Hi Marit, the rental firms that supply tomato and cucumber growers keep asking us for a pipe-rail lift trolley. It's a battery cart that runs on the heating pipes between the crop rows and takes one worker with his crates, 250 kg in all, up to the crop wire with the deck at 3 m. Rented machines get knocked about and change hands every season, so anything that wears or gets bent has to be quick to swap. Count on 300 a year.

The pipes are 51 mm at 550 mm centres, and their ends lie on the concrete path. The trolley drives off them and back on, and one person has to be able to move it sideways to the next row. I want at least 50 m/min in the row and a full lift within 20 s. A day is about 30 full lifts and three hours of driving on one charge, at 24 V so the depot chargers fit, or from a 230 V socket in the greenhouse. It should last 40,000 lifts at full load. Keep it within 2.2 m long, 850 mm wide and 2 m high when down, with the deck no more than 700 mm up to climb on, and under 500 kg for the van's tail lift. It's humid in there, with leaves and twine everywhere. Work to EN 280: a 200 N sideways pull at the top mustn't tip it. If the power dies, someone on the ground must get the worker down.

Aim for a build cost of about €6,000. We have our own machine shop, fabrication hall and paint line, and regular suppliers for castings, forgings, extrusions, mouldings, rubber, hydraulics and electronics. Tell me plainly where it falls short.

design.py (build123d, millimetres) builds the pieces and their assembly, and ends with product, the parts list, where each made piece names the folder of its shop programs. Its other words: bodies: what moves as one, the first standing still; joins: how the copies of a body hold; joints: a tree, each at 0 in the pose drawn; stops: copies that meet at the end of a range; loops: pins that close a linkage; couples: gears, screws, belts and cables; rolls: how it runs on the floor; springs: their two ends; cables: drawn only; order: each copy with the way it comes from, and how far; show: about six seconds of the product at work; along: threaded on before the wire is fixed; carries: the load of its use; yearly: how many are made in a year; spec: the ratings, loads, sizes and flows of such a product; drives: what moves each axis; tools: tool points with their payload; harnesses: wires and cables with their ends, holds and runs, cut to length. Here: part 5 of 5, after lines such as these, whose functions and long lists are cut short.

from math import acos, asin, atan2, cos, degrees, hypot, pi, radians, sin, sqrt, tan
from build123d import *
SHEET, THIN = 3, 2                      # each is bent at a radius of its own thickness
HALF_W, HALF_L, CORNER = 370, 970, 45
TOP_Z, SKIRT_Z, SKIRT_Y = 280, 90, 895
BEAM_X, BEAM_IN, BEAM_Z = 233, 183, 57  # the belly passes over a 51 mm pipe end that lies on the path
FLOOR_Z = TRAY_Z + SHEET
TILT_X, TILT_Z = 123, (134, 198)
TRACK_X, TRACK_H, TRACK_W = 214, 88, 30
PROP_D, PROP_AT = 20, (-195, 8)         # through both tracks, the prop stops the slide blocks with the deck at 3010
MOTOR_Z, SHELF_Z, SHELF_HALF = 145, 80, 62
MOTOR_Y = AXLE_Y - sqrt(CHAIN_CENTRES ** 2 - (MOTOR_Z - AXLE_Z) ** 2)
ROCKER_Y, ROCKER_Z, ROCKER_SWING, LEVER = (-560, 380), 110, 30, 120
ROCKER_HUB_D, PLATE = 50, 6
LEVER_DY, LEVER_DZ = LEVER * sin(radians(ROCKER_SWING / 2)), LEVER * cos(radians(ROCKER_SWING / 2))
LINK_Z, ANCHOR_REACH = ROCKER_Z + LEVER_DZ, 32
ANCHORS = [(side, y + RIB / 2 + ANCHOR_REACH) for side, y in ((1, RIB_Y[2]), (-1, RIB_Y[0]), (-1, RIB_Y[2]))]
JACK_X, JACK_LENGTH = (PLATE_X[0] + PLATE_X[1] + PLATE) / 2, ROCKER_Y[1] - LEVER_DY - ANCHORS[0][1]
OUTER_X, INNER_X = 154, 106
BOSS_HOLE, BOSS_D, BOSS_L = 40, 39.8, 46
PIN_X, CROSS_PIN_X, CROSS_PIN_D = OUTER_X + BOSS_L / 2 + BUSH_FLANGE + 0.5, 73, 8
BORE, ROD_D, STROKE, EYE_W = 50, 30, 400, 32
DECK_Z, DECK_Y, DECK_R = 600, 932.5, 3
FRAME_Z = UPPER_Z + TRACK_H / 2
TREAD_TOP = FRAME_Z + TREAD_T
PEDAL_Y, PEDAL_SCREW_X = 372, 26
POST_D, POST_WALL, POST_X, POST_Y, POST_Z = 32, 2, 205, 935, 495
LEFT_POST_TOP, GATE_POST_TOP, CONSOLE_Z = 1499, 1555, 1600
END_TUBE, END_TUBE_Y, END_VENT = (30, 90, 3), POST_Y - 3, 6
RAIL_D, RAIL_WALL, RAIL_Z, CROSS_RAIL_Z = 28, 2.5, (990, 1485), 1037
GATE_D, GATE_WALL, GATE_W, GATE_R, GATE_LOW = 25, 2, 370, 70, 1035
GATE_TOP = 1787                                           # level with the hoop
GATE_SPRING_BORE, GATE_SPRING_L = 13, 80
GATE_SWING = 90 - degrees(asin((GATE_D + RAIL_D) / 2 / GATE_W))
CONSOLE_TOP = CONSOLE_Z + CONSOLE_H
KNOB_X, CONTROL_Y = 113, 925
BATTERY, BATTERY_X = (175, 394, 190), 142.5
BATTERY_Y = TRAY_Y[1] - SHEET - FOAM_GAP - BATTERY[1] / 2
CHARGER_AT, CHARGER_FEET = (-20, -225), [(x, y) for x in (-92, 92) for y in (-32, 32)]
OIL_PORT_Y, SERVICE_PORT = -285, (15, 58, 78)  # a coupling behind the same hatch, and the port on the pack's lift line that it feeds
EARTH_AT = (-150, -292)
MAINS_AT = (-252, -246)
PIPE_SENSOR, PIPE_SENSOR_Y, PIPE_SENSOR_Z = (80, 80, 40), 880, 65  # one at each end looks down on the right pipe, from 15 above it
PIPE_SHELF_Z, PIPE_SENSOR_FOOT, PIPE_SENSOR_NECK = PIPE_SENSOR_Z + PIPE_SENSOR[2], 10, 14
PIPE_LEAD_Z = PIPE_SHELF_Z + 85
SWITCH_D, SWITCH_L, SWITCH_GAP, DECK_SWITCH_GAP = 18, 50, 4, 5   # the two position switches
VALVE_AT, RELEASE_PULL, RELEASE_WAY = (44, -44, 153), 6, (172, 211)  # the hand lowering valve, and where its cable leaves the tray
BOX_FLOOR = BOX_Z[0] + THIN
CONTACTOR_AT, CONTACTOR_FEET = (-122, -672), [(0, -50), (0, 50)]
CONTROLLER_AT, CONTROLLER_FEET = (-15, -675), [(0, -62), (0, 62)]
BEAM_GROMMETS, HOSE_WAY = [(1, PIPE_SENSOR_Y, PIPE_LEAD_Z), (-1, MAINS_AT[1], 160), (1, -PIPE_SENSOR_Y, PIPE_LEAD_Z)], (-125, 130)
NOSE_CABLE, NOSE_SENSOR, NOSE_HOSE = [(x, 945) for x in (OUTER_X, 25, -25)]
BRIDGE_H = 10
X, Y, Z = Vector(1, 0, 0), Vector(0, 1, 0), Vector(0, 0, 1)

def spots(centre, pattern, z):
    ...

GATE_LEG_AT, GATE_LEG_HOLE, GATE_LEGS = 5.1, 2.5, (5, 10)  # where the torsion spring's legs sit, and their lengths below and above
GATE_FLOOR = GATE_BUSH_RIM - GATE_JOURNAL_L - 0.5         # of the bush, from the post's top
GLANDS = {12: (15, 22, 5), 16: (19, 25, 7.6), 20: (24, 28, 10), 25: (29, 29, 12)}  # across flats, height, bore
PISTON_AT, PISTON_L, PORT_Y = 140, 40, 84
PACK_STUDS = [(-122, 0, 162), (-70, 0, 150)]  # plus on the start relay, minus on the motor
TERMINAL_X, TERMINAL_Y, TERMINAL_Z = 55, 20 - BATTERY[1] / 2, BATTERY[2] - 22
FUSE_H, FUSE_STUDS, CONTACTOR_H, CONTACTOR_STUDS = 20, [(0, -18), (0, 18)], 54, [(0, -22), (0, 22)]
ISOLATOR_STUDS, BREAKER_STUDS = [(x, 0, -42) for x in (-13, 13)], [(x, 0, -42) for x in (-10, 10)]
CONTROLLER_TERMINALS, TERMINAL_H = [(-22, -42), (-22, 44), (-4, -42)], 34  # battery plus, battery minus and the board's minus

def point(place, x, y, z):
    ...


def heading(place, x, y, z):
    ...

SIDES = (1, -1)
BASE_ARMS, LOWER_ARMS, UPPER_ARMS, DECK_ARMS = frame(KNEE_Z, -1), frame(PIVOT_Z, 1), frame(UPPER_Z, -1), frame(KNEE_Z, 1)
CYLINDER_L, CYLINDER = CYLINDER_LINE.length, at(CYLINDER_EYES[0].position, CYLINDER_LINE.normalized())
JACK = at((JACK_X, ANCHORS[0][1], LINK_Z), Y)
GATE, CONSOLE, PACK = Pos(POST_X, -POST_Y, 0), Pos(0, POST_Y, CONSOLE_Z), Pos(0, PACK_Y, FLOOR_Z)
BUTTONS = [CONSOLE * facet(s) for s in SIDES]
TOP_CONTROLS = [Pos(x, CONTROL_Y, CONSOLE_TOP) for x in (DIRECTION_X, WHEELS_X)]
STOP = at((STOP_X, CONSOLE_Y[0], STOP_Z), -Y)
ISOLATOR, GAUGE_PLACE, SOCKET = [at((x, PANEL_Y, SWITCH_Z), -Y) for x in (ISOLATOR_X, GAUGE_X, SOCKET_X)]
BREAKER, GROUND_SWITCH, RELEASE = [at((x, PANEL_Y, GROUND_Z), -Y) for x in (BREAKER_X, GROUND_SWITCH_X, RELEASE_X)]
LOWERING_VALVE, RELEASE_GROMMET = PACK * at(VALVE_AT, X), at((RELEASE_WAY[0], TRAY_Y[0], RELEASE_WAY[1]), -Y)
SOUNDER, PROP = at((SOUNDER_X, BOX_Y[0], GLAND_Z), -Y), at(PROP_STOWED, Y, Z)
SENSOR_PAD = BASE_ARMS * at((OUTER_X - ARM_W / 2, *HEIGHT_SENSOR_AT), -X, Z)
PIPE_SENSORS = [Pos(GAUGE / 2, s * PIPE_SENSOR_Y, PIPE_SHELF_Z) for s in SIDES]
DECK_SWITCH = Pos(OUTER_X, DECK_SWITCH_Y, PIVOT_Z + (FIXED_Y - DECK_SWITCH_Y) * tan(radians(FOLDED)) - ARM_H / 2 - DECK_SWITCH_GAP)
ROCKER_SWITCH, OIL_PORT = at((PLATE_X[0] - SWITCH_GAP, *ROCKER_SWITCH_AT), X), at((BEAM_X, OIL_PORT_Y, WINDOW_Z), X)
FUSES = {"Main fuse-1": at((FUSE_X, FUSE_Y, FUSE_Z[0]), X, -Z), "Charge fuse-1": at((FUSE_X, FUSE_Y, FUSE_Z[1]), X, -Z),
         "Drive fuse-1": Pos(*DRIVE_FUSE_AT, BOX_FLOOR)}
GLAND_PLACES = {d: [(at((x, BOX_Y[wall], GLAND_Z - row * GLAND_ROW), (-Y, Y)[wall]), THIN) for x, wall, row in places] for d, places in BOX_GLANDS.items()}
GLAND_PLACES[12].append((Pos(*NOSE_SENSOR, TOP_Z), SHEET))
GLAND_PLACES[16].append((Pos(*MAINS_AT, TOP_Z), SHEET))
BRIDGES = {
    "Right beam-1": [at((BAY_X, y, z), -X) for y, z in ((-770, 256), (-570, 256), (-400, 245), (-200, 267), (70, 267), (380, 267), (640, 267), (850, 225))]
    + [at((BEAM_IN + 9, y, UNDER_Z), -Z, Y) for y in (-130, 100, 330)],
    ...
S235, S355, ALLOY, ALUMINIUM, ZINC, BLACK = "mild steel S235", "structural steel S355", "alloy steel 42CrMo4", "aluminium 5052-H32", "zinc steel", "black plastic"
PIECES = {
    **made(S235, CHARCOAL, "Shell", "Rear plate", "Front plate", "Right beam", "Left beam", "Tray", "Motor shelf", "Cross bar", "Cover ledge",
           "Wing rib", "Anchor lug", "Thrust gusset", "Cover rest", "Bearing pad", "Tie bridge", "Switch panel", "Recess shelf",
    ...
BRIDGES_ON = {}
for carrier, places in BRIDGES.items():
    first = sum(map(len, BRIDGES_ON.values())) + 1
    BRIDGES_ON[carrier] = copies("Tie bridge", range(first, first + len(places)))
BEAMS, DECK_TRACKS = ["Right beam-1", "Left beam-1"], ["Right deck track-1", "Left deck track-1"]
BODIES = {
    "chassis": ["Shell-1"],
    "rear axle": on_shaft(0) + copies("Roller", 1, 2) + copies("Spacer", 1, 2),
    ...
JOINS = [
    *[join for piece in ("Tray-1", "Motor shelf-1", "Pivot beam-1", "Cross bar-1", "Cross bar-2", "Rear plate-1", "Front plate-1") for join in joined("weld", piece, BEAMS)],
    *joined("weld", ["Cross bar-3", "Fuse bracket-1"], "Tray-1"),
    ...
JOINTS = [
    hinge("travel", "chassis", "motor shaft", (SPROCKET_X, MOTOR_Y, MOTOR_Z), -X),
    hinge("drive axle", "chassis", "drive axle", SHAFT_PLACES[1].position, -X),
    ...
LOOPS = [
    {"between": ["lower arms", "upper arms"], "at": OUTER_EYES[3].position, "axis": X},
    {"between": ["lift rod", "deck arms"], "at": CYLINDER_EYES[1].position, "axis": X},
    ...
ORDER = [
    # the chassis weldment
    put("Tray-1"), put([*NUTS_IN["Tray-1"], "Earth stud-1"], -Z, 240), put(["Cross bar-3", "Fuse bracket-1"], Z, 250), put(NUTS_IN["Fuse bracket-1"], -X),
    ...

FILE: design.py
# ---------------------------------------------------------------- wiring and hoses
# Rails:
#   B+     24 V from the two batteries in series, through the 70 A main fuse and the emergency isolator (BAT); 50 A while the pump runs
#   POWER  BAT behind the main contactor: the pump's start relay, and through a 30 A fuse the motor controller (19 A, and 48 A for 10 s)
#   +24V   BAT through the 5 A breaker beside the isolator: the 5 V regulator (30 mA) and the charger's interlock contact
#   +24S   +24V through a 0.5 A resettable fuse: gauge, sensors, sounder, all switches and the console's 5 V regulator
#   READY  +24V behind the interlock contact, dead while the trolley charges
#   SAFE   READY behind the console's stop button, 3 A: every coil and the controller's key input, so that charging or either stop cuts all drives
#   Charge 230 V 2 A by the mains lead to the charger, or 24 V by the rear socket; 15 A through a 30 A fuse to the batteries
#   PE     from the mains lead to the charger's case, and on to the chassis' own stud
# Oil: the pump feeds one gallery; valve LIFT opens it to the lift cylinder, JACK to the transfer cylinder, LOWER through the throttle to the tank.
# The hand valve, pulled by the red handle in the rear recess, passes by LIFT and LOWER and brings the deck down with no power at all.
# With pump, valves or batteries dead, a workshop hand pump on the oil port behind the side hatch raises the deck to its prop.
# The tilt switch trips at 1 degree; fully raised with the rated load the trolley would tip sideways at 7.
# Gates on the control board, whatever its program does:
#   travel   only with the foot switch pressed and the transfer wheels up, and with the deck raised only when level
#   LIFT     only with both buttons or the ground key
#   JACK     only with the deck down and LIFT shut, and over a pipe only together with LOWER, which draws the wheels in
#   pump     only when level; with LIFT open only if the wheels are up, with LIFT shut only if neither end is over a pipe
#   sounder  when tilted, whenever LOWER is open, and when the program asks
# The program slows travel with height, stops at the end of the pipes either way and stops the pump short of the cylinder's end;
# on the way down it halts the deck at 1300 for 3 s, and sounds for 1.5 s before it goes on (EN 280). It is left out
# Users:
#   travel motor and its brake        motor controller, by the motor cable
#   pump motor                        its start relay, by the pump feed; relay and three valves from Q2 to Q5, by the valve cable
#   main contactor, sounder           Q1 and Q7, by their own leads
#   console switches and foot switch  console board, then by the post, scissor and control cables to the control board's inputs; the two lift buttons are in series
#   tilt, height and two pipe sensors, deck, rocker and ground switch  the control board's inputs, by their own leads
CONSOLE_NETS = ["READY", "SAFE", "+24S", "GND", "SPEED", "UP", "DOWN", "FWD", "REV", "WHEELS", "FOOT", "HOLD"]
PACK_NETS = ["SAFE", "PUMP", "LIFT", "SAFE", "LOWER", "JACK"]
CONTROLLER_NETS = ["SAFE", "THROTTLE", "REVERSE", "GND"]
CORE_COLOURS = ["brown", "blue", "black", "white", "grey", "green", "yellow", "pink", "red", "violet", "orange", "black"]
M12_COLOURS = ["brown", "white", "blue"]  # pins 1 to 3 of a normally closed sensor, IEC 60947-5-2


def end(copy, by, spot, out, **more):
    return {"on": copy, "by": by, "at": spot, "out": out, **more}


def socket(board, number, **more):
    return {"board": f"{board} board-1", "ref": f"J{number}", **more}


def sensor_socket(number):
    return socket("Control", number, fitted_in_place=True, keyed="a sleeve with its socket's number")


def tie(carrier, k, d, aside=0, above=0):
    """A cable of diameter d on the k-th tie bridge of that copy."""
    place = BRIDGES[carrier][k]
    return {"tie": BRIDGES_ON[carrier][k], "at": point(place, 0, aside, BRIDGE_H + d / 2 + 0.2 + above), "along": heading(place, 1, 0, 0)}


def gland(size, k):
    place = GLAND_PLACES[size][k - 1][0]
    return {"by": f"Gland M{size}-{k}", "at": point(place, 0, 0, GLANDS[size][1] / 2 - 4), "along": heading(place, 0, 0, 1)}


def wire(net, size, amps):
    return {"wires": [[net, "a.1", "b.1", size, amps]]}


def wires(nets, size, amps):
    return {"wires": [[net, f"a.{k}", f"b.{k}", f"{size} {colour}", amps] for k, (net, colour) in enumerate(zip(nets, CORE_COLOURS), 1)]}


def cable(kind, d, nets=(), amps=0.1, colours=CORE_COLOURS):
    loads = amps if isinstance(amps, list) else [amps] * len(nets)
    cores = [[net, str(k), str(k), colour, load] for k, (net, colour, load) in enumerate(zip(nets, colours, loads), 1)]
    return {"cables": [{"kind": kind, "d": d, "from": "a", "to": "b", **({"cores": cores} if cores else {})}]}


def harness(name, after, conductors, first, *way):
    """One run from its first end to the last, by way of holds and points."""
    *way, last = way
    lengths = iter(FREE_LENGTHS[name])
    run, holds = ["a", next(lengths)], {}
    for stop in way:
        if isinstance(stop, dict):
            holds[label := f"h{len(holds) + 1}"] = stop
            run += [label, next(lengths)]
        else:
            run.append(stop)
    return {"name": name, "after": after, "ends": {"a": first, "b": last}, "holds": holds, "runs": [run + ["b"]], **conductors}


def battery_stud(k, pole, out):
    return end(f"Battery-{k}", "ring M8", (SIDES[k - 1] * BATTERY_X + pole * TERMINAL_X, BATTERY_Y + TERMINAL_Y, FLOOR_Z + TERMINAL_Z), out, row=Z)


def fuse_stud(copy, side, out):
    return end(copy, "ring M6", point(FUSES[copy], *FUSE_STUDS[side > 0], FUSE_H), out, row=heading(FUSES[copy], 0, 0, 1))


def contactor_stud(side, out):
    return end("Contactor-1", "ring M8", spots(CONTACTOR_AT, CONTACTOR_STUDS, BOX_FLOOR + CONTACTOR_H)[side > 0], out, row=Z)


def breaker_stud(k, out):
    return end("Control breaker-1", "ring M5", point(BREAKER, *BREAKER_STUDS[k]), out, row=Y)


def controller_terminal(k):
    return end("Motor controller-1", "ferrule", point(CONTROLLER, *CONTROLLER_TERMINALS[k], TERMINAL_H), Z)


def coupling(pair, way, mate, **more):
    """One half of an inline plug pair."""
    body, spot, along = PLUG_PAIRS[pair]
    return {"body": body, "by": "M17 12", "at": spot, "out": Vector(along).normalized() * way, "mates": mate, **more}


# The cable that flexes with the scissors unplugs under the drive cover and under the deck's front end.
PLUG_PAIRS = [("chassis", (176, 780, 232), (-0.25, 1, 0)), ("platform", (100, END_TUBE_Y, 474), (1, 0, -0.22))]
CONTROLLER, CHARGER = Pos(*CONTROLLER_AT, BOX_FLOOR), Pos(*CHARGER_AT, FLOOR_Z)
RIGHT, LEFT = BEAMS
BAY_WIRED, BATTERIES_IN = "Fuse screw-1", "Strap screw-1"
RED_16, BLACK_16, HOSE_D, MOTOR_D, CONTROL_D, LEAD_D = "16 mm2 red", "16 mm2 black", 11.5, 11.5, 8.6, 4.7
HOSE = cable("black hydraulic hose 11.5x6, 225 bar", HOSE_D)
CONTROL_CABLE = cable("12x0.5 robot cable", CONTROL_D, CONSOLE_NETS, [3, 3] + [0.05] * 10)
PUMP_PLUS, PUMP_MINUS = [point(PACK, *stud) for stud in PACK_STUDS]
ISOLATOR_OUT, ISOLATOR_IN = [point(ISOLATOR, *stud) for stud in ISOLATOR_STUDS]
# Between the ends and holds of each harness, in turn.
FREE_LENGTHS = {
    "Battery link": [157], "Battery plus": [120], "Battery minus": [320], "Isolator feed": [190, 173, 202, 280, 90], "Contactor feed": [105, 95],
    "Pump feed": [90, 180], "Drive fuse feed": [80], "Drive plus": [115], "Drive minus": [110, 180], "Motor cable": [139, 500, 230, 230, 298],
    "Breaker feed": [45], "Board supply": [130, 105, 90], "Contactor lead": [165], "Controller lead": [55], "Valve cable": [215, 130],
    "Gauge lead": [90, 115], "Tilt lead": [90, 180], "Ground switch lead": [100, 85], "Sounder lead": [65],
    "Height lead": [90, 400, 270, 310, 262, 225, 310, 450, 90], "Pipe lead": [90, 415, 270, 310, 262, 345], "Interlock lead": [90, 420, 145],
    "Socket cable": [185, 300, 202, 152, 310], "Charger plus": [195], "Charge link": [33], "Charger minus": [240], "Earth lead": [75],
    "Mains lead": [280, 123], "Control cable": [130, 380, 270, 310, 262, 108],
    "Scissor cable": [45, 96, 360, 332, 332, 295, 348, 510, 382, 392, 392, 400, 30], "Post cable": [1375], "Service hose": [230],
    "Rear pipe lead": [80, 250], "Deck switch lead": [95, 445, 230, 230, 160], "Rocker switch lead": [85, 182],
    "Foot switch lead": [135, 195, 345, 1370], "Stop lead": [75], "Direction lead": [75], "Wheel switch lead": [80], "Speed lead": [105],
    "Right button lead": [165], "Left button lead": [150], "Lift hose": [355, 262, 242, 222, 192, 325, 455, 142, 370], "Transfer hose": [345, 365],
}
HARNESSES = [
    harness("Battery link", BATTERIES_IN, wire("B12", BLACK_16, 50), battery_stud(1, -1, -X), battery_stud(2, 1, X)),
    harness("Battery plus", BATTERIES_IN, wire("B+", RED_16, 50), battery_stud(1, 1, -Y), fuse_stud("Main fuse-1", 1, (0, 0.8, 0.6))),
    harness("Battery minus", BATTERIES_IN, wire("GND", BLACK_16, 50), battery_stud(2, -1, -Y), (-150, -200, 230), (-85, -290, 225),
            end("Power pack-1", "ring M8", PUMP_MINUS, Y, row=Z)),
    harness("Isolator feed", BAY_WIRED, wire("FUSED", RED_16, 50), fuse_stud("Main fuse-1", -1, (0, -0.8, 0.6)),
            *[tie(RIGHT, k, 7.3) for k in (2, 1, 0)], (200, -855, 238), (130, -890, 211), tie("Switch panel-1", 0, 7.3),
            end("Isolator-1", "ring M8", ISOLATOR_IN, (0.8, 0, 0.6), row=Y)),
    harness("Contactor feed", BAY_WIRED, wire("BAT", RED_16, 50), end("Isolator-1", "ring M8", ISOLATOR_OUT, (-0.6, 0, 0.8), row=Y),
            gland(16, 1), contactor_stud(-1, -Y)),
    harness("Pump feed", BAY_WIRED, wire("POWER", RED_16, 50), contactor_stud(1, Y), gland(16, 2), end("Power pack-1", "ring M8", PUMP_PLUS, -Y, row=Z)),
    harness("Drive fuse feed", BAY_WIRED, wire("POWER", "6 mm2 red", 19), contactor_stud(1, X), (-78, -645, 215), fuse_stud("Drive fuse-1", 1, Y)),
    harness("Drive plus", BAY_WIRED, wire("DRIVE", "6 mm2 red", 19), fuse_stud("Drive fuse-1", -1, -Y), (-66, -756, 215), (-45, -735, 238), controller_terminal(0)),
    harness("Drive minus", BAY_WIRED, wire("GND", "6 mm2 black", 19), controller_terminal(1), (-55, -612, 235), gland(12, 1),
            end("Power pack-1", "ring M8", PUMP_MINUS, -Y, row=Z)),
    harness("Motor cable", BAY_WIRED,
            cable("2x6 + 2x0.75 cable", MOTOR_D, ["M1", "M2", "BRAKE1", "BRAKE2"], [19, 19, 0.5, 0.5], ["red", "black", "white 0.75 mm2", "blue 0.75 mm2"]),
            end("Motor controller-1", "ferrule", point(CONTROLLER, 15, -12, 46), Y, row=X, pitch=10), gland(25, 1), (24, -460, 237), (90, -365, 247), (190, -280, 259),
            *[tie(RIGHT, k, MOTOR_D, 8, -9) for k in (8, 9, 10)], (170, 455, 245), (90, 480, 212), end("Gearmotor-1", "lead", (75, MOTOR_Y - 22, MOTOR_Z + 64), -Y)),
    harness("Breaker feed", BAY_WIRED, wire("BAT", RED_16, 3), end("Isolator-1", "ring M8", ISOLATOR_OUT, (0.5, 0, 0.8), row=Y), breaker_stud(0, (-0.5, 0, -0.8))),
    {"name": "Board supply", "after": BAY_WIRED, "holds": {"h1": gland(12, 7)},
     "ends": {"a": socket("Control", 1, fitted_in_place=True), "b": breaker_stud(1, -Z), "c": controller_terminal(2)},
     "runs": [[a, length, b] for (a, b), length in zip((("a", "h1"), ("h1", "b"), ("a", "c")), FREE_LENGTHS["Board supply"])],
     **cable("1x1 cable", LEAD_D, ["+24V"], 3, ["red"]), "wires": [["GND", "a.2", "c.1", "AWG16 black", 3]]},
    harness("Contactor lead", BAY_WIRED, wires(["SAFE", "MAIN"], "AWG22", 0.3), socket("Control", 5), (30, -650, 210), (0, -648, 204), (-50, -660, 208),
            end("Contactor-1", "lead", (CONTACTOR_AT[0] + 24, CONTACTOR_AT[1] + 4, BOX_FLOOR + 42), X)),
    harness("Controller lead", BAY_WIRED, wires(CONTROLLER_NETS, "AWG22", 0.2), socket("Control", 4),
            end("Motor controller-1", "Micro-Fit 2x2", point(CONTROLLER, 35, -21, 46), X, row=Y)),
    harness("Valve cable", BAY_WIRED, cable("6x0.5 cable", 7.2, PACK_NETS, 0.8), socket("Control", 3, fitted_in_place=True), (45, -648, 248), (-12, -630, 252), gland(16, 3),
            end("Power pack-1", "lead", point(PACK, -22, -58, 175), -Y)),
    harness("Gauge lead", BAY_WIRED, cable("2x0.34 cable", LEAD_D, ["+24S", "GND"]), socket("Control", 6, fitted_in_place=True), gland(12, 3), (28, -842, 206),
            end("Battery gauge-1", "lead", point(GAUGE_PLACE, 0, 0, -34), Y)),
    harness("Tilt lead", BAY_WIRED, cable("3x0.34 cable", LEAD_D, ["+24S", "GND", "LEVEL"]), sensor_socket(7), gland(12, 4), (92, -848, 200),
            end("Tilt sensor-1", "lead", (TILT_X, SHEET + THIN + 24 - HALF_L, sum(TILT_Z) / 2), Y)),
    harness("Ground switch lead", BAY_WIRED, cable("3x0.14 cable", LEAD_D, ["RAISE", "SINK", "+24S"]), socket("Control", 12, fitted_in_place=True), gland(12, 8),
            end("Ground switch-1", "lead", point(GROUND_SWITCH, 0, 0, -30), Y)),
    harness("Sounder lead", BAY_WIRED, wires(["+24S", "ALARM"], "AWG24", 0.02), socket("Control", 13), end("Sounder-1", "lead", point(SOUNDER, 0, 0, -34), Y)),
    harness("Height lead", BAY_WIRED, cable("3x0.14 robot cable", LEAD_D, ["+24S", "GND", "HEIGHT"]), socket("Control", 8, fitted_in_place=True), gland(12, 2),
            (102, -460, 240), (150, -340, 270), *[tie(RIGHT, k, LEAD_D, -4.6, -5.5) for k in range(3, 8)], (185, 895, 195), (70, 942, 210), gland(12, 12),
            (28, 900, 355), (50, 780, 355), {**tie("Base arm-1", 5, LEAD_D), "after": "@scissors"},
            end("Height sensor-1", "lead", point(SENSOR_PAD, 0, 24, PLATE + 17), heading(SENSOR_PAD, 0, 1, 0), after="@scissors")),
    harness("Pipe lead", BAY_WIRED, cable("3x0.34 cable", LEAD_D, ["+24S", "FLOOR", "GND"], colours=M12_COLOURS), sensor_socket(11), gland(12, 6),
            (78, -460, 236), (170, -340, 236), *[tie(RIGHT, k, LEAD_D, 1) for k in range(3, 7)], (215, 770, 205), (200, 850, 192), (232, PIPE_SENSOR_Y, PIPE_LEAD_Z),
            end("Pipe sensor-1", "M12 4", point(PIPE_SENSORS[0], 0, 0, PIPE_SENSOR_NECK), Z, row=X)),
    harness("Rear pipe lead", BAY_WIRED, cable("3x0.34 cable", LEAD_D, ["+24S", "FLOOR2", "GND"], colours=M12_COLOURS), sensor_socket(14), gland(12, 9),
            (120, -855, 192), (175, -878, PIPE_LEAD_Z), (232, -PIPE_SENSOR_Y, PIPE_LEAD_Z),
            end("Pipe sensor-2", "M12 4", point(PIPE_SENSORS[1], 0, 0, PIPE_SENSOR_NECK), Z, row=X)),
    harness("Deck switch lead", BAY_WIRED, cable("3x0.34 cable", LEAD_D, ["+24S", "GND", "STOWED"]), sensor_socket(15), gland(12, 10),
            (89, -484, 226), (125, -340, 258), (175, -215, 262), *[tie(RIGHT, k, LEAD_D, -4.6, -5.5) for k in (8, 9, 10)], (184, 372, 240), (166, 405, 224),
            end("Deck switch-1", "lead", point(DECK_SWITCH, 0, 0, -SWITCH_L), -Z)),
    harness("Rocker switch lead", BAY_WIRED, cable("3x0.34 cable", LEAD_D, ["+24S", "GND", "RETRACTED"]), sensor_socket(16), gland(12, 11),
            (148, -508, 198), (174, -545, 192), end("Rocker switch-1", "lead", point(ROCKER_SWITCH, 0, 0, -SWITCH_L), -X)),
    harness("Interlock lead", BAY_WIRED, cable("2x0.5 cable", LEAD_D, ["+24V", "READY"], 3), socket("Control", 10, fitted_in_place=True), gland(12, 5),
            (54, -460, 232), (115, -340, 224), (158, -245, 220), tie("Fuse bracket-1", 0, LEAD_D), end("Charger-1", "lead", point(CHARGER, 84, 20, 38), X)),
    harness("Socket cable", BAY_WIRED, cable("2x2.5 cable", 8, ["CHARGE", "GND"], 15), end("Charge socket-1", "lead", point(SOCKET, 0, 0, -32), Y),
            (45, -840, 155), (10, -875, 132), tie("Switch panel-1", 1, 8), (-150, -880, 160), (-205, -840, 235), *[tie(LEFT, k, 8) for k in (0, 1, 2)], (-205, -340, 200), (-175, -265, 92),
            end("Charger-1", "XT60", point(CHARGER, -84, -25, 28), -X, row=Y)),
    harness("Charger plus", BAY_WIRED, wire("CHARGER", "6 mm2 red", 15), end("Charger-1", "lead", point(CHARGER, 84, -10, 24), X), (150, -270, 96), (190, -280, 114),
            fuse_stud("Charge fuse-1", -1, -Y)),
    harness("Charge link", BATTERIES_IN, wire("B+", "6 mm2 red", 15), fuse_stud("Charge fuse-1", 1, Z), fuse_stud("Main fuse-1", 1, -Z)),
    harness("Charger minus", BATTERIES_IN, wire("GND", "6 mm2 black", 15), end("Charger-1", "lead", point(CHARGER, -50, 45, 30), Y),
            (-95, -130, 140), (-150, -115, 215), battery_stud(2, -1, (0.8, -0.6, 0))),
    harness("Earth lead", BAY_WIRED, wire("PE", "1.5 mm2 green-yellow", 2), end("Charger-1", "lead", point(CHARGER, -60, -45, 20), -Y),
            end("Earth stud-1", "ring M6", (*EARTH_AT, FLOOR_Z), X, row=Z)),
    # It goes on in loose loops to the greenhouse's overhead socket while the trolley charges; it ends above its gland
    harness("Mains lead", BAY_WIRED, cable("3x1 mains cable", 7.2, ["L", "N", "PE"], 2, ["brown", "blue", "green-yellow"]),
            end("Charger-1", "M12 power 3", point(CHARGER, -84, 15, 34), -X, row=Y, fitted_in_place=True), (-188, -225, 130), (-232, MAINS_AT[1], 160), (-275, MAINS_AT[1], 195), gland(16, 4),
            {"by": "open", "at": (*MAINS_AT, TOP_Z + 130), "out": -Z}),
    harness("Control cable", BAY_WIRED, CONTROL_CABLE, socket("Control", 2, fitted_in_place=True), gland(20, 1),
            (130, -465, 238), (175, -350, 266), *[tie(RIGHT, k, CONTROL_D, -5.5) for k in range(3, 7)], coupling(0, -1, "Scissor cable.a", after="@scissors")),
    harness("Scissor cable", "Slide block-2", CONTROL_CABLE, coupling(0, 1, "Control cable.b", after="@scissors"), {**tie("Pivot beam-1", 0, CONTROL_D), "after": "@scissors"},
            {"by": "Cable grommet-1", "at": (*NOSE_CABLE, TOP_Z - SHEET / 2), "along": Z, "after": "Cable grommet-1"}, (OUTER_X, 915, 370), (OUTER_X, 830, 385),
            *[tie("Base arm-1", k, CONTROL_D) for k in range(5)], point(BASE_ARMS, 80, 70, -45), point(BASE_ARMS, -70, 70, -45),
            *[tie("Deck arm-2", k, CONTROL_D) for k in range(4)], (-68, 760, 492), (-48, 890, 490),
            {**tie("End tube-2", 0, CONTROL_D), "after": "Spring pin-11"}, coupling(1, -1, "Post cable.a", after="@console")),
    harness("Post cable", "@console", CONTROL_CABLE, coupling(1, 1, "Scissor cable.b"), (190, 935, 466), (POST_X, POST_Y + 2, POST_Z),
            *[(POST_X, POST_Y + 5, z) for z in RAIL_Z], (POST_X, POST_Y + 4, CONSOLE_Z - 10), (170, 940, 1632), socket("Console", 1)),
    harness("Foot switch lead", "@console", cable("2x0.25 cable", 4, ["FOOT", "+24S"]), end("Foot switch-1", "lead", (0, PEDAL_Y, TREAD_TOP), -Z),
            tie("Cross tube-3", 0, 4), {"by": "tape", "on": "Tread plate-1", "at": (0, 660, FRAME_Z - 2.2), "along": Y}, (35, 850, 515), (70, 915, 494), tie("End tube-2", 1, 4),
            (160, 926, 480), (188, 927, 474), (POST_X - 3, POST_Y - 4, POST_Z),
            *[(POST_X - 8, POST_Y + 4, z) for z in RAIL_Z], (POST_X - 4, POST_Y - 3, CONSOLE_Z - 10), (170, 922, 1620), socket("Console", 8)),
    *[harness(f"{name} lead", "Speed knob-1", wires(nets, size, amps), socket("Console", number), *way, end(copy, "lead", point(place, 0, 0, -depth), heading(place, 0, 0, -1)))
      for name, copy, place, depth, number, nets, size, amps, way in (
          ("Stop", "Stop button-1", STOP, 34, 2, ["READY", "SAFE"], "AWG20", 3, []),
          ("Direction", "Direction switch-1", TOP_CONTROLS[0], 34, 6, ["FWD", "REV", "+24S"], "AWG24", 0.01, []),
          ("Wheel switch", "Wheel switch-1", TOP_CONTROLS[1], 34, 7, ["WHEELS", "+24S"], "AWG24", 0.01, []),
          ("Speed", "Potentiometer-1", Pos(KNOB_X, CONTROL_Y, CONSOLE_TOP), 20, 3, ["+5V", "SPEED", "GND"], "AWG24", 0.01, [(60, 915, 1650)]),
          ("Right button", "Lift button-1", BUTTONS[0], 34, 4, ["UP", "DOWN", "HOLD"], "AWG24", 0.01, [(75, 935, 1650), (150, 938, 1656)]),
          ("Left button", "Lift button-2", BUTTONS[1], 34, 5, ["HOLD", "HOLD", "+24S"], "AWG24", 0.01, [(-90, 930, 1635), (-150, 938, 1652)]))],
    harness("Lift hose", BAY_WIRED, HOSE, end("Power pack-1", "fitting", point(PACK, -15, 66, 110), Y),
            (-70, -245, 180), (-180, -205, 252), *[tie(LEFT, k, HOSE_D, 5) for k in range(3, 8)], (-180, 900, 208), (-75, 942, 212),
            {"by": "Hose grommet-2", "at": (*NOSE_HOSE, TOP_Z - SHEET / 2), "along": Z}, (-28, 900, 355), (-50, 780, 355),
            *[{**tie("Base arm-2", k, HOSE_D), "after": "@scissors"} for k in range(2)], point(BASE_ARMS, -60, 1140, -12), point(BASE_ARMS, -2, 1050, -18),
            end("Lift barrel-1", "fitting", point(CYLINDER, 0, PORT_Y, PISTON_AT - 30), heading(BASE_ARMS, 0, 1, 0), after="@scissors")),
    harness("Transfer hose", BAY_WIRED, HOSE, end("Power pack-1", "fitting", point(PACK, 15, 66, 110), Y),
            (70, -160, 150), {"by": "Hose grommet-1", "at": (BEAM_X - SHEET / 2, *HOSE_WAY), "along": X}, (305, -60, 145),
            end("Transfer barrel-1", "fitting", point(JACK, 0, 45, 32), -Y)),
    harness("Service hose", BAY_WIRED, cable("black hydraulic hose 8x4, 400 bar", 8), end("Power pack-1", "fitting", point(PACK, *SERVICE_PORT) + Y * 8, Y),
            (70, -258, 142), end("Oil port-1", "fitting", point(OIL_PORT, 0, 0, -22), -X)),
]

PAYLOAD_KG = 250
product = {
    "name": "Greenhouse pipe-rail scissor lift trolley",
    "yearly": 300,
    "pieces": PIECES,
    "bodies": BODIES,
    "joins": JOINS,
    "joints": JOINTS,
    "loops": LOOPS,
    "stops": [{"joint": "gate", "at": 0, "between": ["Stop peg-1", "Side rail-1"]},
              {"joint": "gate", "at": GATE_SWING, "between": ["Gate-1", "Side rail-2"]},
              *[{"joint": "lift", "at": end, "between": ["Lift rod-1", "Lift barrel-1"]} for end in (0, STROKE)],
              *[{"joint": "transfer", "at": end, "between": ["Transfer rod-1", "Transfer barrel-1"]} for end in (0, 2 * LEVER_DY)],
              *[{"joint": "release", "at": end, "between": ["Release handle-1", "Release sleeve-1"]} for end in (0, RELEASE_PULL)],
              *[{"joint": "lowering valve", "at": end, "between": ["Lowering spool-1", "Power pack-1"]} for end in (0, RELEASE_PULL)]],
    "couples": [{"follows": "drive axle", "drive": "travel", "between": ["Axle sprocket-1", "Motor sprocket-1"], "belt": "Chain-1"},
                {"follows": "lowering valve", "drive": "release", "ratio": 1, "cable": True}],
    # The emergency lowering cable, and the lanyard that keeps the prop with the trolley
    "cables": [{"d": 5, "finish": BLACK, "through": [
                   ["release handle", point(RELEASE, 0, 0, -30), Y], ["chassis", (RELEASE_WAY[0], -770, RELEASE_WAY[1]), Y],
                   ["chassis", RELEASE_GROMMET.position, Y], ["lowering spool", point(LOWERING_VALVE, 0, 0, 6), -X]]},
               {"d": 2, "finish": "stainless steel", "through": [
                   ["chassis", point(PROP, BOSS_HOLE / 2, 0, -CROSS_PIN_D / 2), Z], ["chassis", point(PROP, -20, 70, 190), Y],
                   ["chassis", point(PROP, 0, PROP_D, 2 * TRACK_X), Y]]}],
    "rolls": {"along": Y, "wheels": [["rear axle", "Roller-1", "Roller-2"], ["drive axle", "Roller-3", "Roller-4"]], "driven_by": "drive axle"},
    "springs": [*[{"copy": f"Return spring-{k + 1}", "from": ["chassis", (-JACK_X, ANCHORS[k + 1][1], LINK_Z)],
                   "to": [rocker, (-JACK_X, ROCKER_Y[k] - LEVER_DY, LINK_Z)]} for k, rocker in enumerate(("rear rocker", "front rocker"))],
                {"copy": "Gate spring-1", "from": ["platform", point(GATE, GATE_LEG_AT, 0, GATE_POST_TOP + GATE_FLOOR - GATE_LEGS[0])],
                 "to": ["gate", point(GATE, GATE_LEG_AT, 0, GATE_POST_TOP + GATE_FLOOR + GATE_SPRING_L + GATE_LEGS[1])]}],
    # 370 W at 3000 rpm through 15:1; the cylinders at 160 bar in work and 180 bar at the relief valve.
    "drives": [{"joint": "travel", "by": ["Gearmotor-1", "Gearmotor shaft-1"], "rated": 15.7, "peak": 39.5, "speed": 1200, "brake": True},
               {"joint": "lift", "by": ["Lift barrel-1", "Lift rod-1"], "rated": 31400, "peak": 35300, "speed": 24, "brake": True},
               {"joint": "transfer", "by": ["Transfer barrel-1", "Transfer rod-1"], "rated": 20100, "peak": 22600, "speed": 22, "brake": True}],
    "tools": [{"on": "Tread plate-1", "at": (0, PEDAL_Y, DECK_Z), "payload_kg": PAYLOAD_KG}],
    "carries": [{"on": ["Tread plate-1"], "newtons": round(PAYLOAD_KG * 9.81)}],
    "harnesses": HARNESSES,
    "order": ORDER,
    "show": [{"move": {"transfer": 44}, "seconds": 0.5}, {"move": {"transfer": 0, "gate": 80}, "seconds": 0.8}, {"move": {"gate": 0}, "seconds": 0.6},
             {"move": {"travel": 540}, "seconds": 1.2}, {"move": {"lift": STROKE}, "seconds": 2}, {"move": {"travel": 0}, "seconds": 1.2},
             {"move": {"lift": 0}, "seconds": 1.5}],
    "spec": {"size": [2 * HALF_W, 2 * HALF_L, GATE_TOP + GATE_D / 2], "grams": 360000, "volts": 24, "watts": 1570},
}
